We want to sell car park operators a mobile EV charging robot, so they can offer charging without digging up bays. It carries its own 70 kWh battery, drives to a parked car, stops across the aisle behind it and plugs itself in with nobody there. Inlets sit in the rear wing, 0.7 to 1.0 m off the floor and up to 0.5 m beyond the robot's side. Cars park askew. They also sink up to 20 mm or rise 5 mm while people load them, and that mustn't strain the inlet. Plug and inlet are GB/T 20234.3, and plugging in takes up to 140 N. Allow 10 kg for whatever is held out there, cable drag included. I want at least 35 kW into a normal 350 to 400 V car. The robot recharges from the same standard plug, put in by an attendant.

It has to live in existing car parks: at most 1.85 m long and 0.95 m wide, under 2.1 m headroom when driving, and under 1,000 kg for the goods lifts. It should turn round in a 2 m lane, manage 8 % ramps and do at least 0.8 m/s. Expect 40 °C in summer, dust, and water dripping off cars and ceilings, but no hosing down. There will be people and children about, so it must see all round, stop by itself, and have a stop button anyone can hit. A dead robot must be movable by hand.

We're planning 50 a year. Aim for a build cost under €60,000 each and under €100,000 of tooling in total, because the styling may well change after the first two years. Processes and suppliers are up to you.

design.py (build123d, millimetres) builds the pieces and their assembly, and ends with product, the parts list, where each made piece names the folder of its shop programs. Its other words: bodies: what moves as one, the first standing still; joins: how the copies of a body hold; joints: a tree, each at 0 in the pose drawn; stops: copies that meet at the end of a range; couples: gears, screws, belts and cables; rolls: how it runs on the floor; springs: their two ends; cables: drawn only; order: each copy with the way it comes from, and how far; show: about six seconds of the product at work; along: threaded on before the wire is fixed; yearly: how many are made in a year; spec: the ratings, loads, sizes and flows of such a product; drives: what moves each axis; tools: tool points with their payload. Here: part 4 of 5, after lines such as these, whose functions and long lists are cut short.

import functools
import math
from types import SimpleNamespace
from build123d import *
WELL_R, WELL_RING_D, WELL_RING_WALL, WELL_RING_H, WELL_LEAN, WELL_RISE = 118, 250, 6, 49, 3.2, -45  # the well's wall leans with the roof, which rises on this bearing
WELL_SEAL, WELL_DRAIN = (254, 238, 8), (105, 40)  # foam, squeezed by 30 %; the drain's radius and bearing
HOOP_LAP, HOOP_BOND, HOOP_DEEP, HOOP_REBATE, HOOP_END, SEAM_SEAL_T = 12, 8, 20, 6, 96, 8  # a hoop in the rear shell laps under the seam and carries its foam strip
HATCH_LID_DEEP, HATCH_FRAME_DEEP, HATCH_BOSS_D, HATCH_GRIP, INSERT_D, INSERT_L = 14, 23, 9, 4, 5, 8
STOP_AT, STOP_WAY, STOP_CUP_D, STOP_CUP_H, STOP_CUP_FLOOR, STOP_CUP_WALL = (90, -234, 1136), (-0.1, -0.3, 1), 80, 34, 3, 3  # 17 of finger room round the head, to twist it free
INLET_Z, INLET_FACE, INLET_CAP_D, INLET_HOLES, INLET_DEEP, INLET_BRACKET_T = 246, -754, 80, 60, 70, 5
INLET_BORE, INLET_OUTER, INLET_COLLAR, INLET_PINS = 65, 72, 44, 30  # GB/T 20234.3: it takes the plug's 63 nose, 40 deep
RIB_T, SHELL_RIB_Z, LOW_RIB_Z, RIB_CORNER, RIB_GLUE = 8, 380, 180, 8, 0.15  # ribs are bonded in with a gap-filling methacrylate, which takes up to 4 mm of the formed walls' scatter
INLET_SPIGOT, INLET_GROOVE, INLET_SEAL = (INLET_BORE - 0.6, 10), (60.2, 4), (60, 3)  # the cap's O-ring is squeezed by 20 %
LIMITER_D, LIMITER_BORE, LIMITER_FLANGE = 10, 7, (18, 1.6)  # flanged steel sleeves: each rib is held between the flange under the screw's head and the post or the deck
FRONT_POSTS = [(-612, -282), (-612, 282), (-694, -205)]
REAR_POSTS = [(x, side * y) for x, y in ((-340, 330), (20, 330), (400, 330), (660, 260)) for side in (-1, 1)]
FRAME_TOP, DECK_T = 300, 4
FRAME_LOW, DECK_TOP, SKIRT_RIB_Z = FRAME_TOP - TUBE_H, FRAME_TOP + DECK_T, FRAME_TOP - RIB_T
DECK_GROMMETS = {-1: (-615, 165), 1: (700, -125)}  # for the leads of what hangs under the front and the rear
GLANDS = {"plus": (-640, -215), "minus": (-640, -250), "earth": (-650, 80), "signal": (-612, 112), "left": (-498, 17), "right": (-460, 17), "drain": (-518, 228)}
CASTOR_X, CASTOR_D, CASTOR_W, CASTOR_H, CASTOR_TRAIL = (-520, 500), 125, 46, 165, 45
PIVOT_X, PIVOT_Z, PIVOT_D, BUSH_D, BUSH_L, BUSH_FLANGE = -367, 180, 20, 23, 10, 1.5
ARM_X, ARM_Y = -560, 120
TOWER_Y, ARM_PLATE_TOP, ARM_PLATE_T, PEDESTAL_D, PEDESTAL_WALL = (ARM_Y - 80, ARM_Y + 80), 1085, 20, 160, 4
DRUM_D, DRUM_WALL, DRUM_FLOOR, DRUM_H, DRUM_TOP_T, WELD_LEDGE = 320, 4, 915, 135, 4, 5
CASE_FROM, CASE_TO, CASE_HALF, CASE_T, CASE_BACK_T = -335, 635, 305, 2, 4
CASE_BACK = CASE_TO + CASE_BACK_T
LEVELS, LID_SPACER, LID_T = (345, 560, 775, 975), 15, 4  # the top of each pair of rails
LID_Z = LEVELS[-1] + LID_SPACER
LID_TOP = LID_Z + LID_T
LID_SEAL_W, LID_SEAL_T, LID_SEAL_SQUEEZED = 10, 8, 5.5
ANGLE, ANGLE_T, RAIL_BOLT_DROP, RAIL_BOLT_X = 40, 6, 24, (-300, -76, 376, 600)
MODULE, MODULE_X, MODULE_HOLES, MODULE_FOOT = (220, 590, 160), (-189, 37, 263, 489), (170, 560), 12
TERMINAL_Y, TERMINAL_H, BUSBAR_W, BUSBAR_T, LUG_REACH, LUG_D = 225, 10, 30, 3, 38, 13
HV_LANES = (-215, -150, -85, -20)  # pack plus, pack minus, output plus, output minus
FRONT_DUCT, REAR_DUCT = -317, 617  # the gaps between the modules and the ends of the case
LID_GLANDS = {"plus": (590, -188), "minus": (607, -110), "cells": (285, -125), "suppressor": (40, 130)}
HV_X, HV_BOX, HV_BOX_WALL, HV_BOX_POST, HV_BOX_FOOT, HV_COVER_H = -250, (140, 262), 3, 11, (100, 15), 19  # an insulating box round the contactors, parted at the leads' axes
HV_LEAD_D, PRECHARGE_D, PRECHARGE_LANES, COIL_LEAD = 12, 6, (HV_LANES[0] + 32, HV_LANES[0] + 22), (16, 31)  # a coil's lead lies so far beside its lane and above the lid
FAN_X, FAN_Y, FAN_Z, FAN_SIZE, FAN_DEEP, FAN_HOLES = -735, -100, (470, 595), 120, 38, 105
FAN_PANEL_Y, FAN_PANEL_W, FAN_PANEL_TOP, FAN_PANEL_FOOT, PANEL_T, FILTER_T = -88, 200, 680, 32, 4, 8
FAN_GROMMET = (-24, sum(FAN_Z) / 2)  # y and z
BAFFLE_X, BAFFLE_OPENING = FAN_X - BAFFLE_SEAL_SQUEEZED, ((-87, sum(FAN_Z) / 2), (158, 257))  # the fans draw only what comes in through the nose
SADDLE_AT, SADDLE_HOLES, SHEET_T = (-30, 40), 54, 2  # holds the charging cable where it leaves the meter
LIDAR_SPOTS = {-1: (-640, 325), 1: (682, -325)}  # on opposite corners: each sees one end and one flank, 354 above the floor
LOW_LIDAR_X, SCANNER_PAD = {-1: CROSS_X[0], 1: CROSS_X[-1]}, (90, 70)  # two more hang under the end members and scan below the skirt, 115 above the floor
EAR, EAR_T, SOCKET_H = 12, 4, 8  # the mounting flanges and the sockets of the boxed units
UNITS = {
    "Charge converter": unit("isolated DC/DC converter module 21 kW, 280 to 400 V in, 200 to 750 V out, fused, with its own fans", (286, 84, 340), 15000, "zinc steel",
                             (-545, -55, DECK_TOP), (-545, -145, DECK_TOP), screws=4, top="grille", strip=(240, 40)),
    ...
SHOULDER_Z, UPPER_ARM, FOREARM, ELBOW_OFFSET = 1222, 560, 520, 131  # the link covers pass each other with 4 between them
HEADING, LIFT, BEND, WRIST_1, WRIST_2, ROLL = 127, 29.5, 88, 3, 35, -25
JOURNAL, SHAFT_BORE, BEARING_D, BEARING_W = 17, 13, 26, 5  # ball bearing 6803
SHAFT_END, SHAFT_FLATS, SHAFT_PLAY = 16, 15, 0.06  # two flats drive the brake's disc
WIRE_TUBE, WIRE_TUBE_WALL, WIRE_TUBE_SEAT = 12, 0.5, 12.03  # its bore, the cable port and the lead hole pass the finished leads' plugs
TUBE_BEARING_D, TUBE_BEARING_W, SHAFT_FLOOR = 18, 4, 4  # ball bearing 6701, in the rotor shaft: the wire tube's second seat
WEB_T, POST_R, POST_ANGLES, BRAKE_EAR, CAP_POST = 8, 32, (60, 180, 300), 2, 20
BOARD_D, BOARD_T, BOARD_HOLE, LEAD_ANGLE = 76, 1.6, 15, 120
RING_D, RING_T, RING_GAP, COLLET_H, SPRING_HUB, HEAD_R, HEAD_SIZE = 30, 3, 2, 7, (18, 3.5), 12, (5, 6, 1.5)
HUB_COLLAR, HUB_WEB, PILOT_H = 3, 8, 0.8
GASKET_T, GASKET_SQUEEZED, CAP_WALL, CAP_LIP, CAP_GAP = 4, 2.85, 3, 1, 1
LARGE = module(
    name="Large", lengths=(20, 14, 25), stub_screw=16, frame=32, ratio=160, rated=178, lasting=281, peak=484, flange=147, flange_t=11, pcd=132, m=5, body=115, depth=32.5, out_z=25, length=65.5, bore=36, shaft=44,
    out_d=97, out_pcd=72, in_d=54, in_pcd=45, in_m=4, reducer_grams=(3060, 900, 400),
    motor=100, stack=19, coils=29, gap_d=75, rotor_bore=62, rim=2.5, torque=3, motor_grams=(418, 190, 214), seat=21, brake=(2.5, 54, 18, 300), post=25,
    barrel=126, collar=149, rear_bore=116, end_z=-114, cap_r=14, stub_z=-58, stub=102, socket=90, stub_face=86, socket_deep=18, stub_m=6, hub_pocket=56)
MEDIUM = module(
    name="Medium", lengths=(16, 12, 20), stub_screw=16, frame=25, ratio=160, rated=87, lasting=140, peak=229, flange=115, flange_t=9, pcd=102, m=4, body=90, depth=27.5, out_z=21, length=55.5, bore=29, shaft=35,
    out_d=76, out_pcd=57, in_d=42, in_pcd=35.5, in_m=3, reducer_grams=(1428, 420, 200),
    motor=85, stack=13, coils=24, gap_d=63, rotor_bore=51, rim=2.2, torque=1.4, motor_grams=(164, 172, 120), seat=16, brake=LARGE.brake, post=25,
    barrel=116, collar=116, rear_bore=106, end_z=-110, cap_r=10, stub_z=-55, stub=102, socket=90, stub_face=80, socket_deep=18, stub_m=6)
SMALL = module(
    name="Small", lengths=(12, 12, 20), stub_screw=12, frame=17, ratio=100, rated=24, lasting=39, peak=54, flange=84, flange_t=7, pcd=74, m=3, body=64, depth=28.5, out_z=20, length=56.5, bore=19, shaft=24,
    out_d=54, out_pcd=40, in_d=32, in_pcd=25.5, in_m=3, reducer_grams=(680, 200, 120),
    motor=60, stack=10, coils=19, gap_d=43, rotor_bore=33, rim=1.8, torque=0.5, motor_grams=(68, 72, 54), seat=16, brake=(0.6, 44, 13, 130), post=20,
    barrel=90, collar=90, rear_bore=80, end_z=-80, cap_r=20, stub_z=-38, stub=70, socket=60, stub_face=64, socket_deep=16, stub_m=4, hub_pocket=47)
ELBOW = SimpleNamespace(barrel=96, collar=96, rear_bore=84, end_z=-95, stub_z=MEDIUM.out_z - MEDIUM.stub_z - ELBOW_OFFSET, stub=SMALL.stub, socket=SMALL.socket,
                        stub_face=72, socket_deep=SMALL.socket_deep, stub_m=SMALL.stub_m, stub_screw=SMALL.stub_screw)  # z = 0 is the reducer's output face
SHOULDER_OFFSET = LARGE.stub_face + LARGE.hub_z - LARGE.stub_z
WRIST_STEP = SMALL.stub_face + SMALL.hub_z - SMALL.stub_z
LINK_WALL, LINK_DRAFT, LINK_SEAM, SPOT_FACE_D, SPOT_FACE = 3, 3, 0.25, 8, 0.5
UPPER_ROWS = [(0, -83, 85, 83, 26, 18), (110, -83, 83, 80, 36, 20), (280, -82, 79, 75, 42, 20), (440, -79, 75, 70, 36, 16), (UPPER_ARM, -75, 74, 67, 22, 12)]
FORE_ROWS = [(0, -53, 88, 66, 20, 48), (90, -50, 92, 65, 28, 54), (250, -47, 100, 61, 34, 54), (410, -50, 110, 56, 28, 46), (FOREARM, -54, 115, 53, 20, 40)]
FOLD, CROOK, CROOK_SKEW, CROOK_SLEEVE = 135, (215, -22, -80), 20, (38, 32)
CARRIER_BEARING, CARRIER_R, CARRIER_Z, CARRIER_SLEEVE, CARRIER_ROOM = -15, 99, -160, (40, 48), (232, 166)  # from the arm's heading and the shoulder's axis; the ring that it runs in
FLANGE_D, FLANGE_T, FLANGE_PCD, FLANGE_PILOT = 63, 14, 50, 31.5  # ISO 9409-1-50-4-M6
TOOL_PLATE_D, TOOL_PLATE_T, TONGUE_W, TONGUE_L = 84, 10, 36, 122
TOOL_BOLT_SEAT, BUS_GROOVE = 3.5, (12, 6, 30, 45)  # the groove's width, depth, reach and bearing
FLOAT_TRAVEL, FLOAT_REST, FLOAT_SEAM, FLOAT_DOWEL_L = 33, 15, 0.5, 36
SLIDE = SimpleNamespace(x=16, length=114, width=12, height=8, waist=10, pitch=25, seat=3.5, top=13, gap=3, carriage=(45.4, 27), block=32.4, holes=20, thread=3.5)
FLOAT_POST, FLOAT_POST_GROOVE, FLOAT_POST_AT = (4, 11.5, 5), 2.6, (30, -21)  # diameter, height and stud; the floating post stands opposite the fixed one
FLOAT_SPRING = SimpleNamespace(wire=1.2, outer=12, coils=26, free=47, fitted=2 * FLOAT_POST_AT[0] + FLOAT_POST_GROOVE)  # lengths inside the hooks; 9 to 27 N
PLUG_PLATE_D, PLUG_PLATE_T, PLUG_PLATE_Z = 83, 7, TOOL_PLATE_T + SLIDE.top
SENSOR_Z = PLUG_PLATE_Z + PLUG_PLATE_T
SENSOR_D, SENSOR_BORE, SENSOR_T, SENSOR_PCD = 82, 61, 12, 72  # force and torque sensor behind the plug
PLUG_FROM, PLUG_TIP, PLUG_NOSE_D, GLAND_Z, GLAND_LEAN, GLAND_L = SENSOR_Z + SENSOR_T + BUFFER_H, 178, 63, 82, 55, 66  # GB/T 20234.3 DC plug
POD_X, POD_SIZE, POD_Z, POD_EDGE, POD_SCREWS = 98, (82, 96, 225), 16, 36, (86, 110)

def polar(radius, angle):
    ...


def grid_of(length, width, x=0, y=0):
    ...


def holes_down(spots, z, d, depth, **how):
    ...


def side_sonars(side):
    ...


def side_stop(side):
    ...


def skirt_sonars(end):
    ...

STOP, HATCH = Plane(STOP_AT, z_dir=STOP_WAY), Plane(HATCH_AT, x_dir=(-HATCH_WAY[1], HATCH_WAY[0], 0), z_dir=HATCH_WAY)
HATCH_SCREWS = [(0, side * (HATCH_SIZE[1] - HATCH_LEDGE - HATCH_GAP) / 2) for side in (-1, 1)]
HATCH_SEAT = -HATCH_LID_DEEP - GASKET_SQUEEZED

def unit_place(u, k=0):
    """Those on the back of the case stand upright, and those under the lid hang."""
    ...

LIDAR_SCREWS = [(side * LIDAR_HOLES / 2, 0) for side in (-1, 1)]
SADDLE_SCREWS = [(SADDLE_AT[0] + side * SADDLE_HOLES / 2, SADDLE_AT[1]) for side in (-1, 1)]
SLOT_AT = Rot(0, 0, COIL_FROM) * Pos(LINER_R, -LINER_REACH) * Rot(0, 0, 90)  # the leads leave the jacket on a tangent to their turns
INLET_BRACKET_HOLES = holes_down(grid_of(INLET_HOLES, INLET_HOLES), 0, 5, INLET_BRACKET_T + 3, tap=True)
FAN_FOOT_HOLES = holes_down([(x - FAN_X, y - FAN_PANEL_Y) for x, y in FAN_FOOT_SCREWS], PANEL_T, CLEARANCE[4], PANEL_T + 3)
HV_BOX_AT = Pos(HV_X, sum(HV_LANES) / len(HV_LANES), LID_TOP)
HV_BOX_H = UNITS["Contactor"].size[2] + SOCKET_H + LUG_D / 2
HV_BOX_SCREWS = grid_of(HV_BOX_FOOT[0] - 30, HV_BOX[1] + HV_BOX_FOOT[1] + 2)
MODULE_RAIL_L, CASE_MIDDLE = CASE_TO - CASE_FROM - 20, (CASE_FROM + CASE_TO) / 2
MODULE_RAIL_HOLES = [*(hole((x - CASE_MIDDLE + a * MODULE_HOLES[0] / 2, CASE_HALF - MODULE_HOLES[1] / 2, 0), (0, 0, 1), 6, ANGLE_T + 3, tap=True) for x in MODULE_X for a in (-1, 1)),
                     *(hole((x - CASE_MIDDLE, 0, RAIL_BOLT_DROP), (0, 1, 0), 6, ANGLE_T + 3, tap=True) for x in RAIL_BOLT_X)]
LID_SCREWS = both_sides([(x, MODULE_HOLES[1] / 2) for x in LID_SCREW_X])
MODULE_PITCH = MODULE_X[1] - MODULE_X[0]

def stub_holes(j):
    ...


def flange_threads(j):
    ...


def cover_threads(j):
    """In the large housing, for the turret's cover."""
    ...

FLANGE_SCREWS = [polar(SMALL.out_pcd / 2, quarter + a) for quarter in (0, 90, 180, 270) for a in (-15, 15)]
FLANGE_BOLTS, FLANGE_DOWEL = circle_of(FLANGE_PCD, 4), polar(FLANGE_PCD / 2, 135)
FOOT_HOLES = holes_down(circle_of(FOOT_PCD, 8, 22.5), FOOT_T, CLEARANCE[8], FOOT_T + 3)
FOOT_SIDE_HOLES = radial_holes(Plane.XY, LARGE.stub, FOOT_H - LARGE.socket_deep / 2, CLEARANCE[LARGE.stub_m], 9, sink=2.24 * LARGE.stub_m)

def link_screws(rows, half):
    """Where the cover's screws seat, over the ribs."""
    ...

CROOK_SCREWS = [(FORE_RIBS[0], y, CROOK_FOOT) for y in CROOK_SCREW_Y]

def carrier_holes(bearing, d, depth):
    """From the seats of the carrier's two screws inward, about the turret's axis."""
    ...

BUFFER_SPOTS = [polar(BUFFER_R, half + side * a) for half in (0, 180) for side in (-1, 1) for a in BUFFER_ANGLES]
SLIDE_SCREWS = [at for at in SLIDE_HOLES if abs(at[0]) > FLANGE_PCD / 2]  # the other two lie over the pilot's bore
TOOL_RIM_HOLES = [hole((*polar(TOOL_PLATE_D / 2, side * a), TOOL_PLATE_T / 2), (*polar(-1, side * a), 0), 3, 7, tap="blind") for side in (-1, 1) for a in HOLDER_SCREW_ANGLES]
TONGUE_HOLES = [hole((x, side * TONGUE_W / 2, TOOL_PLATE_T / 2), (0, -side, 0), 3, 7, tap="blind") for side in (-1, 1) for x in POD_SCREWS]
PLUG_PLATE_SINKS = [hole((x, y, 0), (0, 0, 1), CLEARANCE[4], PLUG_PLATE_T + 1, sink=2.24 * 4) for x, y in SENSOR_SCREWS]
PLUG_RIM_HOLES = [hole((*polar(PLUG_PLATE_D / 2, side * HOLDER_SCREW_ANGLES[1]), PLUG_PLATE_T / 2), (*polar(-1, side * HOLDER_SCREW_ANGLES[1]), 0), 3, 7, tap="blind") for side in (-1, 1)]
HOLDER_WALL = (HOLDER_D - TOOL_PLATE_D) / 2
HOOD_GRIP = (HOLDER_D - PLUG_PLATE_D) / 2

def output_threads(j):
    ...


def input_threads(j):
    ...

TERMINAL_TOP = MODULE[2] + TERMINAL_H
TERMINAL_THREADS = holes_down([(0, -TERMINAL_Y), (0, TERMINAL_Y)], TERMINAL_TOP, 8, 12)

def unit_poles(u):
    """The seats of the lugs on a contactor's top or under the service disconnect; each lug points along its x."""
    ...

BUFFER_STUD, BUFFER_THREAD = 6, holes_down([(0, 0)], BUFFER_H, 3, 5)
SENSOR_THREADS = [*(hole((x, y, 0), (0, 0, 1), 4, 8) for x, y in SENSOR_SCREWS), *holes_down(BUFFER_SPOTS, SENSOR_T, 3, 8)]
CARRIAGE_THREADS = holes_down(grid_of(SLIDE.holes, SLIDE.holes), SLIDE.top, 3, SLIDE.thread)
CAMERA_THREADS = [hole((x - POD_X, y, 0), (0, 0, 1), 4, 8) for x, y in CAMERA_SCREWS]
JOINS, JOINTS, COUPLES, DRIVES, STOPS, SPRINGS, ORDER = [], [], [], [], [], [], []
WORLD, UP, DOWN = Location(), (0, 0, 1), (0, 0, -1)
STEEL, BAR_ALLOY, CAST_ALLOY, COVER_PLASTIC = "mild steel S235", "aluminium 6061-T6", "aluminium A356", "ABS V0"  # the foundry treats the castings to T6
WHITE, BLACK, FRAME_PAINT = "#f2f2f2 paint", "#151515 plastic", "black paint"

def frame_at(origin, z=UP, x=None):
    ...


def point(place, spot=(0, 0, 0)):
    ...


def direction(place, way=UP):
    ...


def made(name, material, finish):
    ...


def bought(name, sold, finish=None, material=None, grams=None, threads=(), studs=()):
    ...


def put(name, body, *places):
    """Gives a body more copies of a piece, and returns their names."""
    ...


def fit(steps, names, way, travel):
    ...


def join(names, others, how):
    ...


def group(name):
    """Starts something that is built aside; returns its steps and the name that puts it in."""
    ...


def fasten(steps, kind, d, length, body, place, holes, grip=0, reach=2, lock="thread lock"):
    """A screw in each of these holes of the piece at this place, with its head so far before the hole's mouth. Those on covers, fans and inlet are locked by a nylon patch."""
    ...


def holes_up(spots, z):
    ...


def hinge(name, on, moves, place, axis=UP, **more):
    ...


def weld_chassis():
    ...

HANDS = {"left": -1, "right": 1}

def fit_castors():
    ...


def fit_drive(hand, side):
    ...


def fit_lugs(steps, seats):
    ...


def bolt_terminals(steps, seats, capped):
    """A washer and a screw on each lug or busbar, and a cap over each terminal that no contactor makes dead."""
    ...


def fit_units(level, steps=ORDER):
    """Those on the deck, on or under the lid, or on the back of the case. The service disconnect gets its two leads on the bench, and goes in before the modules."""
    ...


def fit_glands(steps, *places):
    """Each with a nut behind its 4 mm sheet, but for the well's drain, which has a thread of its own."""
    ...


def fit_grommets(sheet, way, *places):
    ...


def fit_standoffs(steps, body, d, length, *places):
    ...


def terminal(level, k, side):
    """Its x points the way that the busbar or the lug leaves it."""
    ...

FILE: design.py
def fit_battery():
    """Twelve modules in series, four to a layer."""
    for layer, level in enumerate(LEVELS):
        for side in (-1, 1):
            rail = frame_at((CASE_MIDDLE, side * CASE_HALF, level), DOWN, (side, 0, 0))
            fit(ORDER, put(made("Module rail", STEEL, "zinc steel"), "frame", rail), UP, 700)
            fasten(ORDER, "Button", 6, 8, "frame", rail, MODULE_RAIL_HOLES[-len(RAIL_BOLT_X):], CASE_T)
        if level == LEVELS[-1]:
            break
        name = bought("Battery module", "lithium-ion battery module 29.2 V 200 Ah with monitoring board, protection and thermistors", "#3d6fb0 plastic", "lithium-ion cells, aluminium end plates", 37500, TERMINAL_THREADS)
        fit(ORDER, put(name, "frame", *(Pos(x, 0, level) * Rot(0, 0, 180 * (k + layer + 1)) for k, x in enumerate(MODULE_X))), UP, 700)
        fasten(ORDER, "Cap", 6, 20, "frame", WORLD, holes_down([spot for x in MODULE_X for spot in grid_of(*MODULE_HOLES, x)], level, 0, 0), MODULE_FOOT)
        fit(ORDER, put(made("Busbar", "copper", "orange paint"), "frame", *(terminal(level, k, (-1) ** k) * Pos(MODULE_PITCH / 2, 0, 0) for k in range(3))), UP, 20)
        fit_lugs(ORDER, [terminal(level, k, -1) for k in (0, 3)])
        bolt_terminals(ORDER, [terminal(level, k, side) for k in range(len(MODULE_X)) for side in (-1, 1)], capped=True)
    fit_standoffs(ORDER, "frame", 6, LID_SPACER, *(Pos(x, y, LEVELS[-1]) for x, y in LID_SCREWS))
    steps, whole = group("case lid")
    lid = fit(steps, put(made("Case lid", STEEL, "zinc steel"), "frame", Pos(0, 0, LID_Z)), UP, 10)
    seal = put(bought("Lid seal", f"self-adhesive EPDM foam strip {LID_SEAL_W} x {LID_SEAL_T}", "dark grey", "foam", 40), "frame", Pos(0, 0, LID_Z))
    join(fit(steps, seal, DOWN, 20), lid, "glue")
    fit_glands(steps, *(Pos(x, y, LID_TOP) for x, y in LID_GLANDS.values()))
    fit_units(LID_Z, steps)
    fit(ORDER, whole, UP, 200)
    fasten(ORDER, "Button", 6, 10, "frame", WORLD, holes_down(LID_SCREWS, LID_TOP, 0, 0))


FANS = [frame_at((FAN_X, FAN_Y, z), (-1, 0, 0), (0, 1, 0)) for z in FAN_Z]
FAN_NAMES = ("lower fan", "upper fan")
LIDARS = {end: Pos(x, y, DECK_TOP) * Rot(0, 0, 90) for end, (x, y) in LIDAR_SPOTS.items()}
LOW_LIDARS = {end: frame_at((x, 0, CASTOR_H), DOWN, (0, 1, 0)) for end, x in LOW_LIDAR_X.items()}
INLET = frame_at((INLET_FACE, 0, INLET_Z), (-1, 0, 0), UP)


def fit_high_voltage_box():
    steps, whole = group("high voltage box")
    box = fit(steps, put(made("High voltage box", COVER_PLASTIC, "orange plastic"), "frame", HV_BOX_AT), UP, 10)
    inserts = put(bought("Box insert", f"INSERT M4x{INSERT_L}"), "frame", *(HV_BOX_AT * Pos(x, y, HV_BOX_H) for x, y in grid_of(*HV_BOX)))
    join(fit(steps, inserts, UP, 20), box, "press")
    fit(ORDER, whole, UP, 100)
    fasten(ORDER, "Button", 4, 10, "frame", HV_BOX_AT, holes_down(HV_BOX_SCREWS, EAR_T, 0, 0), lock="nylon patch")
    fit(ORDER, put(made("High voltage cover", COVER_PLASTIC, "orange plastic"), "frame", HV_BOX_AT), UP, 30)
    fasten(ORDER, "Cap", 4, 25, "frame", HV_BOX_AT, holes_down(grid_of(*HV_BOX), HV_BOX_H, 0, 0), HV_COVER_H, lock="nylon patch")


def fit_electrics():
    fit(ORDER, put(bought("Cable saddle", "two-hole saddle clamp 28 mm, rubber-lined steel", "zinc steel", "steel", 35), "frame", Pos(*SADDLE_AT, LID_TOP)), UP, 40)
    fasten(ORDER, "Cap", 4, 6, "frame", WORLD, holes_down(SADDLE_SCREWS, LID_TOP, 0, 0), SHEET_T)
    join(fit(ORDER, put(made("Cable liner", "PA12", "white plastic"), "frame", LINER), DOWN, 70), ["Drum floor-1"], "glue")
    join(fit(ORDER, put(made("Coil core", "PP", "light grey plastic"), "frame", DRUM), UP, 240), ["Drum floor-1"], "rests")
    join(fit(ORDER, put(made("Well seal", "foam", "dark grey"), "frame", WELL * Pos(0, 0, WELL_RING_H) * Rot(0, -WELL_LEAN, 0)), UP, 20), ["Well ring-1"], "glue")
    panel_place = Pos(FAN_X, FAN_PANEL_Y, DECK_TOP)
    fan_panel = fit(ORDER, put(made("Fan panel", STEEL, FRAME_PAINT), "frame", panel_place), UP, 30)
    fit_grommets(fan_panel, (-1, 0, 0), frame_at((FAN_X + PANEL_T, *FAN_GROMMET), (-1, 0, 0)))
    fasten(ORDER, "Cap", 4, 8, "frame", panel_place, FAN_FOOT_HOLES)
    sold = "high-speed axial fan 120 x 120 x 38, 24 V 48 W, 400 m3/h"
    for name, place in zip(FAN_NAMES, FANS):
        fan = [*put(bought("Fan frame", sold, "black plastic", "pbt, glass-filled", 230), "frame", place), *put(bought("Fan rotor", sold, "dark grey plastic", "pbt, glass-filled", 150), name, place)]
        fit(ORDER, fan, direction(place), 30)
        hinge(name, "frame", name, place)
        fit(ORDER, put(bought("Fan filter", "fan guard 120 with a washable filter pad", "black plastic", "pa6", 40), "frame", place * Pos(0, 0, FAN_DEEP)), direction(place), 30)
        fasten(ORDER, "Cap", 4, 50, "frame", place, holes_down(grid_of(FAN_HOLES, FAN_HOLES), FAN_DEEP + FILTER_T, 0, 0), lock="nylon patch")
    for place in (*LIDARS.values(), *LOW_LIDARS.values()):
        fit(ORDER, put(bought("Lidar", "safety lidar scanner 24 V 4 W, 270 degrees, 10 m, IP65", "black plastic", "aluminium and polycarbonate", 280), "frame", place), direction(place), 12)
        fasten(ORDER, "Cap", 4, 8 if place in LIDARS.values() else 12, "frame", place, holes_down([(y, x) for x, y in LIDAR_SCREWS], EAR_T, 0, 0))
    fit(ORDER, put(bought("Recharge inlet", "DC charging inlet GB/T 20234.3, 750 V 125 A", "black plastic", "polyamide, silvered copper", 600), "frame", INLET), (-1, 0, 0), 90)
    fasten(ORDER, "Cap", 5, 10, "frame", INLET, INLET_BRACKET_HOLES, EAR_T, lock="nylon patch")


STOP_CUP = STOP.location * Pos(0, 0, 1 - STOP_CUP_H)
STOP_BUTTON = STOP_CUP * Pos(0, 0, STOP_CUP_FLOOR)
SIDE_STOP_CUPS = {side: side_stop(side).location * Pos(0, 0, 1 - STOP_CUP_H) for side in (-1, 1)}


def fit_stop(steps, name, cup, place, half):
    """A stop button in its cup, which is bonded into one half of the rear shell."""
    seat, out, back = place * Pos(0, 0, STOP_CUP_FLOOR), direction(place), direction(place, DOWN)
    join(fit(steps, put(made(cup, "ABS", "white plastic"), "frame", place), out, 50), half, "glue")
    sold = "emergency stop button 22 mm, 40 mm plain head, twist release, 2 NC"
    button = [*put(bought("Stop button body", sold, "black plastic", "pa6", 14, studs=holes_down([(0, 0)], -0.5, 22, 12.5)), "frame", seat),
              *put(bought("Stop button head", sold, "#d8321e plastic", "pa6", 14), name, seat)]
    fit(steps, button, out, 60)
    fit(steps, put(bought("Stop button nut", sold, "grey plastic", "pa6", 4, holes_down([(0, 0)], 6, 22, 6)), "frame", place * Pos(0, 0, -6)), back, 20)
    fit(steps, put(bought("Stop button contacts", sold, "grey plastic", "pa6", 28), "frame", seat), back, 20)
    JOINTS.append({"name": name, "type": "slide", "on": "frame", "moves": name, "at": point(seat), "axis": direction(seat, DOWN), "range": [0, 5], "holds_by": button})


def fit_sonars(steps, name, finish, cover, spots):
    for at in spots:
        sonar = put(bought(name, f"ultrasonic distance sensor 24 V, {finish} face", f"{finish} plastic", "aluminium and PBT", 20), "frame", at.location)
        join(fit(steps, sonar, at.z_dir, 30), cover, "glue")


def fit_limiters(steps, stiffener, posts, z, way):
    """From the side of the screws' heads; the glue only keeps them from falling out."""
    name = bought("Compression limiter", "flanged compression limiter M6, 10 x 7 x 8, flange 18 x 1.6", "zinc steel", "steel", 5)
    join(fit(steps, put(name, "frame", *(frame_at((x, y, z), way) for x, y in posts)), way, 12), stiffener, "glue")


def rib_with_posts(name, posts):
    steps, whole = group(name.lower())
    stiffener = fit(steps, put(made(name, COVER_PLASTIC, "white plastic"), "frame", WORLD), UP, 10)
    fit_limiters(steps, stiffener, posts, SHELL_RIB_Z + RIB_T, UP)
    fit(steps, put(made("Shell post", BAR_ALLOY, "black anodised aluminium"), "frame", *(Pos(x, y, DECK_TOP) for x, y in posts)), DOWN, 10)
    fasten(steps, "Button", 6, 20, "frame", WORLD, holes_down(posts, SHELL_RIB_Z + RIB_T, 0, 0), LIMITER_FLANGE[1], lock="nylon patch")
    return stiffener, steps, whole


def fit_rear_shell():
    """It lifts off over the pack with the arm parked forward, once its harness is unplugged through the hatch."""
    stiffener, _, rib_group = rib_with_posts("Rear shell rib", REAR_POSTS)
    steps, rear = group("rear shell")
    halves = {side: fit(steps, put(made(f"Rear shell {hand}", COVER_PLASTIC, WHITE), "frame", WORLD), (0, side, 0), 30) for hand, side in HANDS.items()}
    join(halves[-1], halves[1], "glue")
    spine = join(fit(steps, put(made("Roof spine", COVER_PLASTIC, "white plastic"), "frame", WORLD), (-1, 0, -1), 60), halves[-1] + halves[1], "glue")
    for hand, side in HANDS.items():
        hoop_steps, whole = group(f"{hand} hoop")
        ORDER.insert(-1, ORDER.pop())
        hoop = fit(hoop_steps, put(made(f"Seam hoop {hand}", COVER_PLASTIC, "white plastic"), "frame", WORLD), UP, 10)
        strip = put(bought(f"Seam seal {hand}", f"self-adhesive EPDM foam strip {HOOP_LAP} x {SEAM_SEAL_T}", "dark grey", "foam", 12), "frame", WORLD)
        join(fit(hoop_steps, strip, (0, side, 1), 20), hoop, "glue")
        fit(steps, whole, (0, -0.2 * side, -1), 60)
        join(hoop, halves[side] + spine * (side < 0), "glue")  # the left hoop's end lies dry under the right half, which the spine holds
        fit_sonars(steps, "Side sonar", "white", halves[side], side_sonars(side))
    frame = join(fit(steps, put(made("Hatch frame", "PA12", "white plastic"), "frame", HATCH.location), -HATCH.z_dir, 30), halves[-1], "glue")
    inserts = put(bought("Hatch insert", f"INSERT M4x{INSERT_L}"), "frame", *(HATCH.location * Pos(x, y, -HATCH_LID_DEEP) for x, y in HATCH_SCREWS))
    join(fit(steps, inserts, HATCH.z_dir, 30), frame, "press")
    join(fit(steps, put(made("Hatch seal", "foam", "dark grey"), "frame", HATCH.location * Pos(0, 0, HATCH_SEAT)), HATCH.z_dir, 30), frame, "glue")
    fit_stop(steps, "stop button", "Stop cup", STOP_CUP, halves[-1])
    for hand, side in HANDS.items():
        fit_stop(steps, f"{hand} stop button", "Side stop cup", SIDE_STOP_CUPS[side], halves[side])
    fit(steps, rib_group, DOWN, 100)
    join(stiffener, halves[-1] + halves[1], "glue")
    fit(ORDER, rear, UP, 850)
    fit(ORDER, put(made("Hatch lid", "PA12", WHITE), "frame", HATCH.location), HATCH.z_dir, 30)
    fasten(ORDER, "Button", 4, 10, "frame", HATCH.location, holes_down(HATCH_SCREWS, HATCH_GRIP - HATCH_LID_DEEP, 0, 0), reach=10, lock="nylon patch")


def fit_front_shell():
    """It slides off forward, past the arm's foot."""
    stiffener, steps, rib_group = rib_with_posts("Front shell rib", FRONT_POSTS)
    upright = frame_at((BAFFLE_X, 0, 0), (1, 0, 0), (0, 1, 0))
    baffle = fit(steps, put(made("Air baffle", COVER_PLASTIC, "black plastic"), "frame", upright * Pos(0, 0, -RIB_T)), UP, 10)
    join(baffle, stiffener, "glue")  # a bead of polyurethane also bonds its edge to the nose
    join(fit(steps, put(made("Baffle seal", "foam", "dark grey"), "frame", upright), (1, 0, 0), 10), baffle, "glue")
    steps, front = group("front shell")
    join(stiffener, fit(steps, put(made("Front shell", COVER_PLASTIC, WHITE), "frame", WORLD), UP, 10), "glue")
    fit(steps, rib_group, DOWN, 750)
    fit(ORDER, front, (-1, 0, 0), 400)


def fit_skirt():
    for end, which, flank, posts in ((-1, "front", "corner", FRONT_POSTS), (1, "rear", "side", REAR_POSTS)):
        steps, skirt = group(f"{which} skirt")
        stiffener = fit(steps, put(made(f"{which.capitalize()} skirt rib", COVER_PLASTIC, BLACK), "frame", WORLD), UP, 10)
        fit_limiters(steps, stiffener, posts, SKIRT_RIB_Z, DOWN)
        middle = join(fit(steps, put(made(f"Skirt {which}", COVER_PLASTIC, BLACK), "frame", WORLD), (end, 0, 0), 200), stiffener, "glue")
        low = join(fit(steps, put(made(f"{which.capitalize()} low rib", COVER_PLASTIC, BLACK), "frame", WORLD), (-end, 0, 0), 200), middle, "glue")
        fit_sonars(steps, "Skirt sonar", "silver", middle, skirt_sonars(end))
        for hand, side in HANDS.items():
            join(fit(steps, put(made(f"Skirt {flank} {hand}", COVER_PLASTIC, BLACK), "frame", WORLD), (0, side, 0), 200), stiffener + low, "glue")
        fit(ORDER, skirt, (end, 0, 0), 1300)
        fasten(ORDER, "Cap", 6, 25, "frame", WORLD, holes_up(posts, SKIRT_RIB_Z), LIMITER_FLANGE[1], reach=280, lock="nylon patch")
    steps, whole = group("inlet cap")
    mouth = INLET * Pos(0, 0, INLET_COLLAR)
    cap = fit(steps, put(made("Inlet cap", "PA12", "#55575a plastic"), "frame", mouth), (-1, 0, 0), 10)
    seal = fit(steps, put(bought("O ring", "ORING {}x{}".format(*INLET_SEAL)), "frame", mouth * Pos(0, 0, -INLET_SPIGOT[1] / 2)), (1, 0, 0), 10)
    fit(ORDER, whole, (-1, 0, 0), 40)
    join(seal, cap + ["Recharge inlet-1"], "press")  # the ring is only squeezed between them, and the cap pulls out by hand


# ---------------------------------------------------------------- the arm, link by link; x runs along each link
ARM_PLATE, FOOT = Pos(ARM_X, ARM_Y, ARM_PLATE_TOP - ARM_PLATE_T), Pos(ARM_X, ARM_Y, ARM_PLATE_TOP)
DRUM, DRUM_BASE = Pos(ARM_X, ARM_Y, DRUM_FLOOR), Pos(ARM_X, ARM_Y, DRUM_FLOOR - ARM_PLATE_T)
WELL, DRAIN = DRUM * Pos(0, 0, DRUM_H + DRUM_TOP_T) * Rot(0, 0, WELL_RISE), DRUM_BASE * frame_at((*polar(*WELL_DRAIN), 0), DOWN)
LINER = DRUM_BASE * SLOT_AT
TURRET = Pos(ARM_X, ARM_Y, SHOULDER_Z) * Rot(0, 0, HEADING)
CARRIER = TURRET * Rot(0, 0, CARRIER_BEARING)
UPPER = TURRET * Pos(0, -SHOULDER_OFFSET, 0) * Rot(0, -LIFT, 0)
FORE = UPPER * Pos(UPPER_ARM, ELBOW_OFFSET, 0) * Rot(0, BEND, 0)
WRIST = FORE * Pos(FOREARM, -WRIST_STEP, 0) * Rot(0, WRIST_1, 0)
HAND = WRIST * Pos(WRIST_STEP, 0, 0) * Rot(WRIST_2, 0, 0)


def axis(name, j, link, along, out, stub, fixed, driven):
    """A joint module whose housing belongs to one body, and its output to another."""
    return SimpleNamespace(name=name, j=j, place=link * frame_at(Vector(along, 0, 0) - Vector(out) * j.stub_z, out, stub), fixed=fixed, driven=driven)


J1 = axis("turret", LARGE, TURRET, 0, DOWN, (0, -1, 0), "turret", "frame")
J2 = axis("shoulder", LARGE, UPPER, 0, (0, 1, 0), (1, 0, 0), "upper arm", "turret")
J3 = axis("elbow", MEDIUM, UPPER, UPPER_ARM, (0, 1, 0), (-1, 0, 0), "upper arm", "forearm")

J4 = axis("wrist pitch", SMALL, FORE, FOREARM, (0, -1, 0), (-1, 0, 0), "forearm", "wrist")
J5 = axis("wrist yaw", SMALL, WRIST, 0, (1, 0, 0), (0, 1, 0), "wrist", "hand")
J6 = axis("tool roll", SMALL, HAND, 0, (0, -1, 0), (-1, 0, 0), "hand", "tool")
AXES = (J1, J2, J3, J4, J5, J6)
for a, across in zip(AXES, ((1, 0, 0), direction(J1.place, (0, 1, 0)), direction(FORE, (1, 0, 0)), direction(J5.place, (0, 1, 0)), direction(J6.place, (0, 1, 0)), direction(J6.place, (*polar(-1, ROLL), 0)))):
    a.output = frame_at(a.place.position, direction(a.place), across)
    a.board = a.place * Pos(0, 0, a.j.board_z) * Rot(180, 0, 0)
ELBOW_PLACE = J3.output * Pos(0, 0, MEDIUM.out_z) * Rot(180, 0, 0)
TOOL = J6.output * Pos(0, 0, SMALL.out_z + FLANGE_T)


def build_rotor(a):
    """The reducer, with the rotor, its shaft and the rear bearing on its input."""
    j, body, back = a.j, a.name + " rotor", direction(a.place, DOWN)
    steps, whole = group(a.name + " reducer")
    sold = f"strain wave reducer, {'hollow' if j is SMALL else 'high-torque hollow'} unit {j.frame}, {j.ratio} to 1, {j.rated} N m at 2000 rpm, {j.lasting} N m lasting, bore {j.bore}"
    reducer = [*put(bought(f"{j.name} reducer housing", sold, "grey steel", "alloy steel", j.reducer_grams[0]), a.fixed, a.place),
               *put(bought(f"{j.name} reducer output", sold, "bright steel", "bearing steel", j.reducer_grams[1], output_threads(j)), a.driven, a.output),
               *put(bought(f"{j.name} reducer input", sold, "bright steel", "alloy steel", j.reducer_grams[2], input_threads(j)), body, a.place)]
    fit(steps, reducer, back, 10)
    shaft_steps, with_bearing = group(a.name + " shaft")
    ORDER.insert(-1, ORDER.pop())
    shaft = fit(shaft_steps, put(made(f"{j.name} rotor shaft", "steel C45", "bright steel"), body, a.place), back, 10)
    sold, seat = f"ball bearing 6701, {WIRE_TUBE} x {TUBE_BEARING_D} x {TUBE_BEARING_W}, shielded", a.place * Pos(0, 0, j.input_z - j.seat + SHAFT_FLOOR)
    rings = [*put(bought("Tube bearing outer ring", sold, "bright steel", "bearing steel", 2), body, seat), *put(bought("Tube bearing inner ring", sold, "bright steel", "bearing steel", 1), a.driven, seat)]
    join(fit(shaft_steps, rings, direction(a.place), 30)[:1], shaft, "glue")
    fit(steps, with_bearing, back, 10)
    fasten(steps, "Cap", j.in_m, j.lengths[2], body, a.place, input_threads(j), j.seat)
    rotor = put(bought(f"{j.name} rotor", motor_name(j), "nickel", "steel ring with neodymium magnets", j.motor_grams[2]), body, a.place * Pos(0, 0, j.stator_z))
    join(fit(steps, rotor, back, 70), shaft, "glue")
    seat = a.place * Pos(0, 0, j.web_z - BEARING_W)
    bearing = [*put(bought("Bearing inner ring", "BEARING 6803"), body, seat), *put(bought("Bearing outer ring", "BEARING 6803"), a.fixed, seat)]
    join(fit(steps, bearing, back, 40)[:1], shaft, "press")
    hinge(body, a.fixed, body, a.place)
    COUPLES.append({"follows": body, "drive": a.name, "ratio": -j.ratio, "between": [reducer[2], reducer[1]], "unit": True})
    return whole, shaft, rotor, bearing[1:], rings[1:]


def build_board(a):
    """The drive board, with a read head on each side."""
    steps, whole = group(a.name + " board")
    board = fit(steps, put(made("Drive board", "FR4", "green"), a.fixed, a.board), direction(a.board), 10)
    head = bought("Encoder read head", "magnetic encoder read head 3.3 V, absolute, SPI", "black plastic", "epoxy", 0.2)
    for place in (a.board * Pos(-HEAD_R, 0, 0) * Rot(180, 0, 0), a.board * Pos(-HEAD_R, 0, BOARD_T)):
        join(fit(steps, put(head, a.fixed, place), direction(place), 10), board, "solder")
    return whole


def motor_name(j):
    return f"frameless torque motor {j.motor} x {j.stack}, bore {j.rotor_bore}, {j.torque} N m, 48 V"


def board_posts(a, z):
    return [a.place * Rot(0, 0, turn) * Pos(POST_R, 0, z) * Rot(180, 0, 0) for turn in POST_ANGLES]


def build_joint(a, speed):
    """One joint module, from its housing to its cap."""
    j, front, back, spinning = a.j, direction(a.place), direction(a.place, DOWN), a.name + " rotor"
    reducer, shaft, rotor, bearing, tube_bearing = build_rotor(a)
    electronics = build_board(a)
    steps, whole = group(a.name + " joint")
    case = fit(steps, put(made(f"{j.name} joint housing", CAST_ALLOY, WHITE), a.fixed, a.place), front, 10)
    stator = [*put(bought(f"{j.name} stator", motor_name(j), "steel", "laminated silicon steel", j.motor_grams[0]), a.fixed, a.place * Pos(0, 0, j.stator_z)),
              *put(bought(f"{j.name} windings", motor_name(j), "copper", "copper, potted", j.motor_grams[1]), a.fixed, a.place * Pos(0, 0, j.stator_z))]
    join(fit(steps, stator, front, 70)[:1] + bearing, case, "glue")
    fit(steps, reducer, front, 110)
    fasten(steps, "Cap", j.m, j.lengths[0], a.fixed, a.place, flange_threads(j), j.flange_t)
    torque, d, height, grams = j.brake
    size, sold, seat = "Small" if j is SMALL else "Large", f"spring-applied holding brake {torque} N m, 24 V, bore {SHAFT_END} with two flats, {d} x {height}", a.place * Pos(0, 0, j.back_z)
    brake = [*put(bought(f"{size} brake", sold, "zinc steel", "steel", grams - 30), a.fixed, seat), *put(bought(f"{size} brake disc", sold, "dark grey steel", "steel", 30), spinning, seat)]
    fit(steps, brake, back, 50)  # its disc floats on the shaft's flats, so that both faces brake
    fit_standoffs(steps, a.fixed, 3, j.post, *board_posts(a, j.back_z - BRAKE_EAR))
    magnet = put(bought("Motor encoder ring", "magnetic encoder ring 30, 17 bit, with a slit spring clamp hub for a 16 shaft with two flats", "dark grey steel", "spring steel and ferrite", 13), spinning, a.place * Pos(0, 0, j.board_z + RING_GAP))
    join(fit(steps, magnet, back, 30), shaft, "clamp")
    fit(steps, electronics, back, 30)
    fit_standoffs(steps, a.fixed, 3, CAP_POST, *board_posts(a, j.board_z - BOARD_T))
    if a in (J5, J6):
        join(fit(steps, put(made("Wrist sleeve", "PA12", WHITE), a.fixed, a.place), front, 30), case, "glue")
    face = a.output * Pos(0, 0, j.out_z)
    if a is J3:
        hub, holes = put(made("Elbow", CAST_ALLOY, WHITE), a.driven, ELBOW_PLACE), output_threads(j)
    elif a is J6:
        hub, holes = put(made("Tool flange", "aluminium 7075-T6", "anodised aluminium"), a.driven, face), holes_down(FLANGE_SCREWS, j.out_z, 0, 0)
    else:
        hub, holes = put(made(f"{j.name} output hub", "aluminium 7075-T6", "anodised aluminium"), a.driven, face), output_threads(j)
    fit(steps, hub, front, 10)
    fasten(steps, "Cap", j.m, j.lengths[1], a.driven, a.output, holes, HUB_WEB)
    tube = join(fit(steps, put(made(f"{j.name} wire tube", "stainless steel 304", "stainless steel"), a.driven, a.output), back, 160), hub + tube_bearing, "glue")
    magnet = put(bought("Output encoder ring", "magnetic encoder ring 30, absolute 19 bit, with a collet clamp for a 12 shaft", "dark grey steel", "steel and ferrite", 20), a.driven,
                 a.output * Pos(0, 0, j.board_z - BOARD_T - RING_GAP))
    join(fit(steps, magnet, back, 30), tube, "clamp")
    a.case, a.hub = case, hub
    fit(steps, put(made(f"{j.name} cap gasket", "foam", "dark grey"), a.fixed, a.place * Pos(0, 0, j.end_z - GASKET_T)), back, 50)
    fit(steps, put(made(f"{j.name} joint cap", "PA12", WHITE), a.fixed, a.place), back, 50)
    fasten(steps, "Button", 3, 8, a.fixed, a.place, holes_up([polar(POST_R, turn) for turn in POST_ANGLES], j.board_z - BOARD_T - CAP_POST), 3, lock="nylon patch")
    DRIVES.append({"joint": a.name, "by": [stator[0], *rotor], "rated": min(j.lasting, round(j.torque * j.ratio * 0.6)), "peak": j.peak, "speed": speed, "brake": True})
    return whole


def fasten_stub(steps, j, body, place, casting, spigot):
    """What enters a stub is bonded there, and screwed."""
    join(casting, spigot, "glue")
    fasten(steps, "Countersunk", j.stub_m, j.stub_screw, body, place, stub_holes(j))


def fit_link(steps, name, body, link, root, place, casting, ribs):
    tube = fit(steps, put(made(name + " tube", BAR_ALLOY, "anodised aluminium"), body, link), direction(link, (1, 0, 0)), 30)
    fasten_stub(steps, root, body, place, casting, tube)
    for bulkhead in ribs:
        join(fit(steps, put(made(bulkhead, "PA12", "white plastic"), body, link), direction(link, (1, 0, 0)), 330), tube, "glue")
    return tube


def cover_link(steps, name, body, link, rows):
    for which, half in (("top", 1), ("bottom", -1)):
        fit(steps, put(made(f"{name} {which} cover", COVER_PLASTIC, WHITE), body, link), direction(link, (0, 0, half)), 100)
        screws = put(bought("Cover screw", "TAPPING 3.5x13", "white paint"), body, *(link * frame_at(at, (0, 0, half)) * Pos(0, 0, -SPOT_FACE) for at in link_screws(rows, half)))
        fit(steps, screws, direction(link, (0, 0, half)), 15)


def fit_arm():
    """Turret and upper arm are joined on the bench, where a driver reaches all round the shoulder, and go on the foot together."""
    foot = fit(ORDER, put(made("Arm foot", BAR_ALLOY, WHITE), "frame", FOOT), UP, 50)  # bedded in sealant
    fasten(ORDER, "Cap", 8, 30, "frame", FOOT, FOOT_HOLES)
    turret, shoulder, elbow = build_joint(J1, 60), build_joint(J2, 60), build_joint(J3, 90)
    steps, upper_arm = group("upper arm")
    fit(steps, shoulder, UP, 10)
    tube = fit_link(steps, "Upper arm", "upper arm", UPPER, LARGE, J2.place, J2.case, ("Shoulder rib", "Upper elbow rib"))
    fit(steps, elbow, direction(UPPER, (1, 0, 0)), 40)
    fasten_stub(steps, MEDIUM, "upper arm", J3.place, J3.case, tube)
    cover_link(steps, "Upper arm", "upper arm", UPPER, UPPER_ROWS)
    fit(steps, turret, direction(J2.place), 40)
    fasten_stub(steps, LARGE, "turret", J1.place, J1.case, J2.hub)
    fit(ORDER, upper_arm, UP, 40)
    join(foot, J1.hub, "glue")
    fasten(ORDER, "Countersunk", LARGE.stub_m, LARGE.stub_screw, "frame", FOOT, FOOT_SIDE_HOLES)
    for hand, side in HANDS.items():
        fit(ORDER, put(made(f"Turret cover {hand}", "PA12", WHITE), "turret", TURRET * Rot(0, 0, -90)), direction(TURRET, (-side, 0, 0.15)), 100)
    fasten(ORDER, "Button", 4, 10, "turret", J1.place, cover_threads(LARGE), 5, lock="nylon patch")
    spigot = fit_link(ORDER, "Forearm", "forearm", FORE, ELBOW, ELBOW_PLACE, J3.hub, ("Lower elbow rib", "Wrist rib"))
    for a in (J4, J5, J6):
        fit(ORDER, build_joint(a, 120), direction(a.place, (-1, 0, 0)), 40)
        fasten_stub(ORDER, SMALL, a.fixed, a.place, a.case, spigot)
        spigot = a.hub
    plug = put(bought("Elbow plug", "sealing plug for an 84 mm bore", "black rubber", "rubber", 25), "forearm", ELBOW_PLACE * Pos(0, 0, ELBOW.end_z) * Rot(180, 0, 0))
    join(fit(ORDER, plug, direction(ELBOW_PLACE, DOWN), 20), ["Elbow-1"], "press")
    cover_link(ORDER, "Forearm", "forearm", FORE, FORE_ROWS)
    fit(ORDER, put(made("Cable guide", "PA12", BLACK), "forearm", FORE), direction(FORE, DOWN), 20)
    fit(ORDER, put(bought("Guide screw", "TAPPING 3.5x19"), "forearm", *(FORE * frame_at(at, DOWN) for at in CROOK_SCREWS)), direction(FORE, DOWN), 21)
    # Each range is the joint's own; within them the controller keeps the links clear of each other and of the shell
    hinge(J1.name, "frame", "turret", TURRET, range=[90 - 170 - HEADING, 90 + 170 - HEADING])
    hinge(J2.name, "turret", "upper arm", UPPER, (0, -1, 0), range=[-LIFT, 150 - LIFT])
    hinge(J3.name, "upper arm", "forearm", FORE, (0, 1, 0), range=[-160 - BEND, FOLD - BEND])
    hinge(J4.name, "forearm", "wrist", WRIST, (0, 1, 0), range=[-170 - WRIST_1, 170 - WRIST_1])
    hinge(J5.name, "wrist", "hand", HAND, (1, 0, 0), range=[-120 - WRIST_2, 120 - WRIST_2])
    hinge(J6.name, "hand", "tool", TOOL, range=[-90 - ROLL, 90 - ROLL])


def fit_cable_carrier():
    """Down through the well. For service, the front shell slides past it with the arm stowed."""
    fit(ORDER, put(made("Cable carrier", "PA12", WHITE), "turret", CARRIER), UP, 100)
    fasten(ORDER, "Button", 4, 16, "turret", CARRIER, carrier_holes(0, 0, 0), lock="nylon patch")


CAMERA, PLUG_PLATE, SENSOR = TOOL * Pos(POD_X, 0, TOOL_PLATE_T), TOOL * Pos(0, 0, PLUG_PLATE_Z), TOOL * Pos(0, 0, SENSOR_Z)


def fit_float(dowel):
    """The rail, the plate with the force sensor, and the spring that holds it on its stop."""
    ahead, back, (x, y) = direction(TOOL), direction(TOOL, DOWN), FLOAT_POST_AT
    sold = f"profile rail and carriage miniature {SLIDE.width}, long, {SLIDE.length} long, 3.72 kN"
    carriage = TOOL * Pos(FLOAT_REST, 0, TOOL_PLATE_T)
    fit(ORDER, [*put(bought("Float rail", sold, "stainless steel", "stainless steel", 74), "tool", TOOL * Pos(SLIDE.x, 0, TOOL_PLATE_T)),
                *put(bought("Float carriage", sold, "stainless steel", "stainless steel", 54, CARRIAGE_THREADS), "plug", carriage)], ahead, 25)
    fasten(ORDER, "Cap", 3, 8, "tool", TOOL, holes_down(SLIDE_SCREWS, TOOL_PLATE_T, 0, 0), SLIDE.seat)
    post = bought("Spring post", "anchor post for extension springs, 4 x 11.5, stud M3 x 5, with a hexagon socket, stainless", "stainless steel", "stainless steel", 1.3, studs=holes_down([(0, 0)], 0, 3, FLOAT_POST[2]))
    fit(ORDER, put(post, "tool", TOOL * Pos(x, y, TOOL_PLATE_T)), ahead, 10)
    steps, whole = group("plug plate")
    plate = fit(steps, put(made("Plug plate", BAR_ALLOY, "anodised aluminium"), "plug", PLUG_PLATE), ahead, 10)
    fit(steps, put(post, "plug", PLUG_PLATE * frame_at((-x, y, 0), DOWN)), back, 10)
    fit(steps, put(bought("Force sensor", "six-axis force and torque sensor, ring type, 500 N 20 N m, 18 to 60 V, CAN FD", "anodised aluminium", "aluminium", 90, SENSOR_THREADS), "plug", SENSOR), ahead, 10)
    fasten(steps, "Countersunk", 4, 12, "plug", PLUG_PLATE, PLUG_PLATE_SINKS)
    fit(ORDER, whole, ahead, 20)
    fasten(ORDER, "Cap", 3, 10, "plug", carriage, CARRIAGE_THREADS, PLUG_PLATE_T)
    hooks = [(end * FLOAT_SPRING.fitted / 2, y, TOOL_PLATE_T + SLIDE.top / 2) for end in (1, -1)]
    spring = fit(ORDER, put(made("Float spring", "stainless steel 304", "stainless steel"), "tool", TOOL * frame_at(hooks[1], (1, 0, 0))), direction(TOOL, (0, -1, 0)), 30)
    SPRINGS.append({"copy": spring[0], "from": ["tool", point(TOOL, hooks[0])], "to": ["plug", point(TOOL, hooks[1])]})
    JOINTS.append({"name": "plug float", "type": "slide", "on": "tool", "moves": "plug", "at": point(carriage, (0, 0, SLIDE.height / 2)), "axis": direction(TOOL, (-1, 0, 0)), "range": [0, FLOAT_TRAVEL]})
    STOPS.extend({"joint": "plug float", "at": at, "between": plate + dowel} for at in (0, FLOAT_TRAVEL))


def fit_tool():
    ahead = direction(TOOL)
    dowel = join(fit(ORDER, put(bought("Flange dowel", f"ISO2338 6x{FLOAT_DOWEL_L}"), "tool", TOOL * Pos(*FLANGE_DOWEL, -8)), ahead, 20), ["Tool flange-1"], "press")
    steps, tool = group("tool")
    plate = fit(steps, put(made("Tool plate", BAR_ALLOY, "anodised aluminium"), "tool", TOOL), ahead, 10)
    join(fit(steps, put(made("Pilot ring", "stainless steel 303", "stainless steel"), "tool", TOOL), direction(TOOL, DOWN), 20), plate, "glue")
    fit(steps, put(bought("Camera", "stereo depth camera, 120 degrees, with lamp and image processor, 18 to 60 V 6 W, CAN FD", "black anodised aluminium", "aluminium and glass", 280, CAMERA_THREADS), "tool", CAMERA), ahead, 10)
    fasten(steps, "Cap", 4, 16, "tool", CAMERA, CAMERA_THREADS, TOOL_PLATE_T)
    fit(ORDER, tool, ahead, 40)
    fasten(ORDER, "Cap", 6, 16, "tool", TOOL, holes_down(FLANGE_BOLTS, TOOL_BOLT_SEAT, 0, 0))
    fit_float(dowel)
    name = bought("Plug buffer", "rubber buffer mount 12 x 10 M3, stud 6 mm and tapped hole", "black rubber", "rubber between steel plates", 4, BUFFER_THREAD, holes_down([(0, 0)], 0, 3, BUFFER_STUD))
    fit(ORDER, put(name, "plug", *(SENSOR * Pos(x, y, SENSOR_T) for x, y in BUFFER_SPOTS)), ahead, 12)
    fit(ORDER, put(bought("Charging plug", "DC charging plug GB/T 20234.3, 750 V 125 A, with lock and thermistors", "black plastic", "polyamide, silvered copper", 900), "plug", TOOL), ahead, 10)
    fasten(ORDER, "Cap", 3, 8, "plug", TOOL, holes_down(BUFFER_SPOTS, PLUG_FROM + EAR_T, 0, 0))
    for part, holes, grip in (("Camera pod", TONGUE_HOLES, 4), ("Plug holder", TOOL_RIM_HOLES, HOLDER_WALL)):
        for hand, side in HANDS.items():
            fit(ORDER, put(made(f"{part} {hand}", "PA12", WHITE), "tool", TOOL), direction(TOOL, (0, side, 0)), 80)
        fasten(ORDER, "Button", 3, 8, "tool", TOOL, holes, grip, reach=40, lock="nylon patch")
    fit(ORDER, put(made("Plug hood", "PA12", WHITE), "plug", TOOL), direction(TOOL, (-1, 0, 0)), 50)
    fasten(ORDER, "Button", 3, 8, "plug", PLUG_PLATE, PLUG_RIM_HOLES, HOOD_GRIP, lock="nylon patch")


weld_chassis()
fit_glands(ORDER, *(Pos(x, y, DECK_TOP) for x, y in GLANDS.values()))
fit_glands(ORDER, DRAIN)
fit_grommets(["Deck-1"], UP, *(Pos(x, y, FRAME_TOP) for x, y in DECK_GROMMETS.values()))
fit_castors()
for hand, side in HANDS.items():
    fit_drive(hand, side)
fit_units(DECK_TOP)
fit_units(CASE_BACK)
fit_battery()
fit_units(LID_TOP)
fit_high_voltage_box()
fit_electrics()
fit_rear_shell()
fit_arm()
fit_tool()
fit_front_shell()
fit_cable_carrier()
fit_skirt()


# ================================================================ cables
CABLES = []  # they are tied to the tower and the case every 150 mm; the ties are not drawn
HIGH_VOLTAGE, SIGNAL, POWER, PLUS, EARTH, HOSE = "orange rubber", "grey rubber", "black rubber", "red rubber", "green rubber", "clear"


def on(body, place, *spots):
    return [(body, Vector(point(place, spot))) for spot in spots]


def lay(d, finish, through, **more):
    CABLES.append({**more, "d": d, "finish": finish, "through": [[body, [round(c, 2) for c in at], [round(c, 4) for c in way]] for body, at, way in through]})


def cable(d, finish, corners, radii=None, **more):
    """Straight from corner to corner, and bent round each at a little over three diameters, or at the radii given; less where the corners leave no room."""
    ways = [(b - a).normalized() for (_, a), (_, b) in zip(corners, corners[1:])]
    wanted = [0, *(r * math.tan(math.radians(u.get_angle(v)) / 2) for r, u, v in zip(radii or [3.3 * d] * len(ways), ways, ways[1:])), 0]
    room = [0.96 * (b - a).length / max(p + q, 1e-6) for (_, a), (_, b), p, q in zip(corners, corners[1:], wanted, wanted[1:])]
    through = [(*corners[0], ways[0])]
    for k, (body, corner) in enumerate(corners[1:-1], 1):
        reach = wanted[k] * min(1, room[k - 1], room[k])
        through += [(body, corner - ways[k - 1] * reach, ways[k - 1]), (body, corner + ways[k] * reach, ways[k])][:1 + (reach > 0.1)]
    through.append((*corners[-1], ways[-1]))
    lay(d, finish, through, **more)


def lead(d, finish, *spots):
    cable(d, finish, on("frame", WORLD, *spots))


def lug_end(name, end, k=0):
    """Where the lead leaves one of the two lugs on a unit."""
    u = UNITS[name]
    return Vector(point(unit_place(u, k) * unit_poles(u)[end > 0], (LUG_REACH, 0, LUG_D / 2)))


def strip(name, x, y, k=0):
    """A place on a unit's terminal strip."""
    u = UNITS[name]
    return Vector(point(unit_place(u, k), (x, y, u.size[2] + SOCKET_H)))


TAKEN = {}


def socket(name, k=0):
    """The next free place in a unit's socket, from the middle outward."""
    row, place = divmod(TAKEN.setdefault((name, k), 0), 7)
    TAKEN[name, k] += 1
    return strip(name, 7 * ((place + 1) // 2) * (-1) ** place, (0, 6, -6)[row], k)


def flank(name, end, y=0, z=None):
    """A place on one of a unit's two ends."""
    u = UNITS[name]
    return Vector(point(unit_place(u), (end * u.size[0] / 2, y, z or u.size[2] / 2)))


def through_deck(name, *heights):
    return [(*GLANDS[name], z) for z in heights]


def through_lid(name, *heights):
    return [(*LID_GLANDS[name], z) for z in heights]


def level_with(spot, z):
    return spot.X, spot.Y, z


def patch(d, finish, start, end, *between, high=1084):
    """Up from one socket, along the corners between, and down into another."""
    lead(d, finish, start, level_with(start, high), *between, level_with(end, between[-1][2] if between else high), end)


CONVERTER_POLES = (-100, -65, 65, 100)  # along the strip, in the order of HV_LANES
UNDER_DRUM = 860
NEAR_SIDE = [(0, -120, 1084), (-40, -255, 1084), (-100, -285, 1030), (-400, -285, 1030)]  # from the tray to over the distribution box


def forward(y, x=None):
    """From the tray down between the case and the drum, and on under the drum as far as x."""
    return [(-100, y, 1084), (-300, y, 1040), (PIVOT_X, y, 1040), (PIVOT_X, y, UNDER_DRUM), *[(x, y, UNDER_DRUM)] * (x is not None)]


def rearward(x, y, z):
    """From the tray down behind the case, between the cooler and the service disconnect."""
    return [(x, y, 1066), (x, y, z)]


def wire_pack():
    tops = [level + TERMINAL_TOP + LUG_D / 2 for level in LEVELS[:-1]]
    front, rear, y, low = MODULE_X[0] - LUG_REACH, MODULE_X[3] + LUG_REACH, -TERMINAL_Y, LEVELS[-2] + MODULE[2] + 7
    lead(HV_LEAD_D, HIGH_VOLTAGE, (front, y, tops[0]), (FRONT_DUCT, y, tops[0]), (FRONT_DUCT, y, tops[1]), (front, y, tops[1]))
    for top, end in ((tops[1], -1), (tops[2], 1)):  # the fused disconnect parts the string between its two upper layers; its leads have the slack to draw it out of its window
        lug = lug_end("Service disconnect", end)
        turn = top + 20 * end - 10
        lead(HV_LEAD_D, HIGH_VOLTAGE, (rear, y, top), (lug.X, y, top), (lug.X, -50, turn), (lug.X, -50, lug.Z), lug)
    fuse, (into, out_of) = flank("Main fuse", 1, z=36), (flank("Current sensor", end, z=36) for end in (1, -1))
    lead(HV_LEAD_D, HIGH_VOLTAGE, (front, y, tops[2]), (-310, y, tops[2]), (-310, -140, low), (100, -140, low), (200, LID_GLANDS["plus"][1], low), *through_lid("plus", low, 1080),
         (440, fuse.Y, fuse.Z), fuse)
    lead(HV_LEAD_D, HIGH_VOLTAGE, (rear, y, tops[0]), (LID_GLANDS["minus"][0], y, tops[0]), *through_lid("minus", tops[0] + 70, 1086), into + (40, 0, 0), into)
    start, end = flank("Main fuse", -1, z=36), lug_end("Contactor", 1, 0)
    lead(HV_LEAD_D, HIGH_VOLTAGE, start, start - (25, 0, 0), (120, -262, start.Z), (50, -262, start.Z), (-10, end.Y, end.Z), end)  # round the stop button
    end = lug_end("Contactor", 1, 1)
    lead(HV_LEAD_D, HIGH_VOLTAGE, out_of, out_of - (40, 0, 0), (220, end.Y, end.Z), end)
    for k, lane in enumerate(HV_LANES):  # the pack feeds the converters, and they feed the output contactors
        start, end = lug_end("Contactor", -1, k), strip("Charge converter", CONVERTER_POLES[k], 7)
        lead(HV_LEAD_D, HIGH_VOLTAGE, start, (-350, lane, start.Z), (-430, lane - 15, 1020), level_with(end, 840), end)
        patch(HV_LEAD_D, HIGH_VOLTAGE, strip("Charge converter", CONVERTER_POLES[k], -7), strip("Charge converter", CONVERTER_POLES[k], 7, 1), high=705)  # the two work in parallel
    for k in (2, 3):
        start = lug_end("Contactor", 1, k)
        lead(HV_LEAD_D, HIGH_VOLTAGE, start, (-155, start.Y, start.Z), (-95, start.Y, 1035), (-65, start.Y, 1035))
    boards = [[Vector(x, 0, level + MODULE[2] + 4) for x in MODULE_X] for level in LEVELS[:-1]]
    for layer in boards:  # one line links the modules' monitoring boards
        for a, b in zip(layer, layer[1:]):
            lead(5, SIGNAL, a + (45, 0, 0), b - (45, 0, 0))
    for layer, k, duct, way in ((0, 0, FRONT_DUCT, -45), (1, 3, REAR_DUCT, 45)):
        below, above = boards[layer][k] + (way, 0, 0), boards[layer + 1][k] + (way, 0, 0)
        lead(5, SIGNAL, below, (duct, 0, below.Z), (duct, 0, above.Z), above)
    start, end = socket("Battery master"), boards[2][2] + (LID_GLANDS["cells"][0] - MODULE_X[2], -60, 0)
    lead(7, SIGNAL, start, level_with(start, 1070), *through_lid("cells", 1070, end.Z), end)
    start, end = socket("Battery master"), flank("Fire suppressor", 1)
    lead(7, SIGNAL, start, level_with(start, 1080), *through_lid("suppressor", 1080, low + 4), end + (40, 0, low + 4 - end.Z), end + (16, 0, 0), end)


def wire_distribution():
    """The box is wired to the converters' input: it takes the recharge inlet, and fuses the small loads."""
    box, back = "Distribution box", INLET_FACE + INLET_DEEP
    for pole, x in zip(CONVERTER_POLES, (-42, -16)):
        patch(HV_LEAD_D, HIGH_VOLTAGE, strip("Charge converter", pole, -7, 1), strip(box, x, 0), high=705)
    for name, side, way_round in (("plus", -1, [(-640, -17, INLET_Z)]), ("minus", 1, [(-600, 17, INLET_Z), (-600, -177, INLET_Z)])):
        end = strip(box, 0, -18 * side)
        lead(HV_LEAD_D, HIGH_VOLTAGE, (back, 17 * side, INLET_Z), *way_round, *through_deck(name, INLET_Z, 460), level_with(end, 460), end)
    end = socket("Charge controller")
    lead(7, SIGNAL, (back, 0, INLET_Z - 20), (-655, 0, INLET_Z - 20), *through_deck("signal", INLET_Z - 20, 700), *forward(82, -620)[::-1], level_with(end, 1084), end)
    for name, d, finish, y in (("Motion supply", 8, HIGH_VOLTAGE, 21), ("Control supply", 8, HIGH_VOLTAGE, 7), ("Insulation monitor", 8, HIGH_VOLTAGE, -7), ("Battery master", 5, SIGNAL, -21)):
        patch(d, finish, socket(name), strip(box, 24, y), *NEAR_SIDE, high=1092)
    patch(8, HIGH_VOLTAGE, socket("Insulation monitor"), socket("Energy meter"), high=1090)
    for side, y, lean in zip((-1, 1), PRECHARGE_LANES, (0, 18)):  # the precharge bridges the plus contactor
        start, end = lug_end("Contactor", side) + (-16 * side, LUG_D / 2, 0), socket("Precharge unit")
        lead(PRECHARGE_D, HIGH_VOLTAGE, start, (start.X + lean, y, start.Z), (-122, y, start.Z), (-90, y, 1082), level_with(end, 1082), end)


def wire_earth():
    """The inlet's and the plug's earth contacts and the converters, to a bar on the deck and a bar on the lid."""
    end = socket("Earth bar")
    lead(9, EARTH, (INLET_FACE + INLET_DEEP, 0, INLET_Z + 20), (-650, 0, INLET_Z + 20), *through_deck("earth", INLET_Z + 8, 380), level_with(end, 380), end)
    for k in (0, 1):
        patch(7, EARTH, strip("Charge converter", -25, 10, k), socket("Earth bar"), (-592, 10 * k - 4, 740), (-592, 10 * k - 4, 440), (-592, 200, 440), high=740)
    patch(9, EARTH, socket("Earth bar", 1), socket("Earth bar"), (PIVOT_X, 104, 1056), (PIVOT_X, 104, UNDER_DRUM), (-520, 140, 420), (-640, 140, 420), high=1056)
    patch(9, EARTH, socket("Earth bar", 1), socket("Energy meter"), high=1092)
    patch(4, EARTH, socket("Earth bar", 1), socket("Insulation monitor"), high=1080)
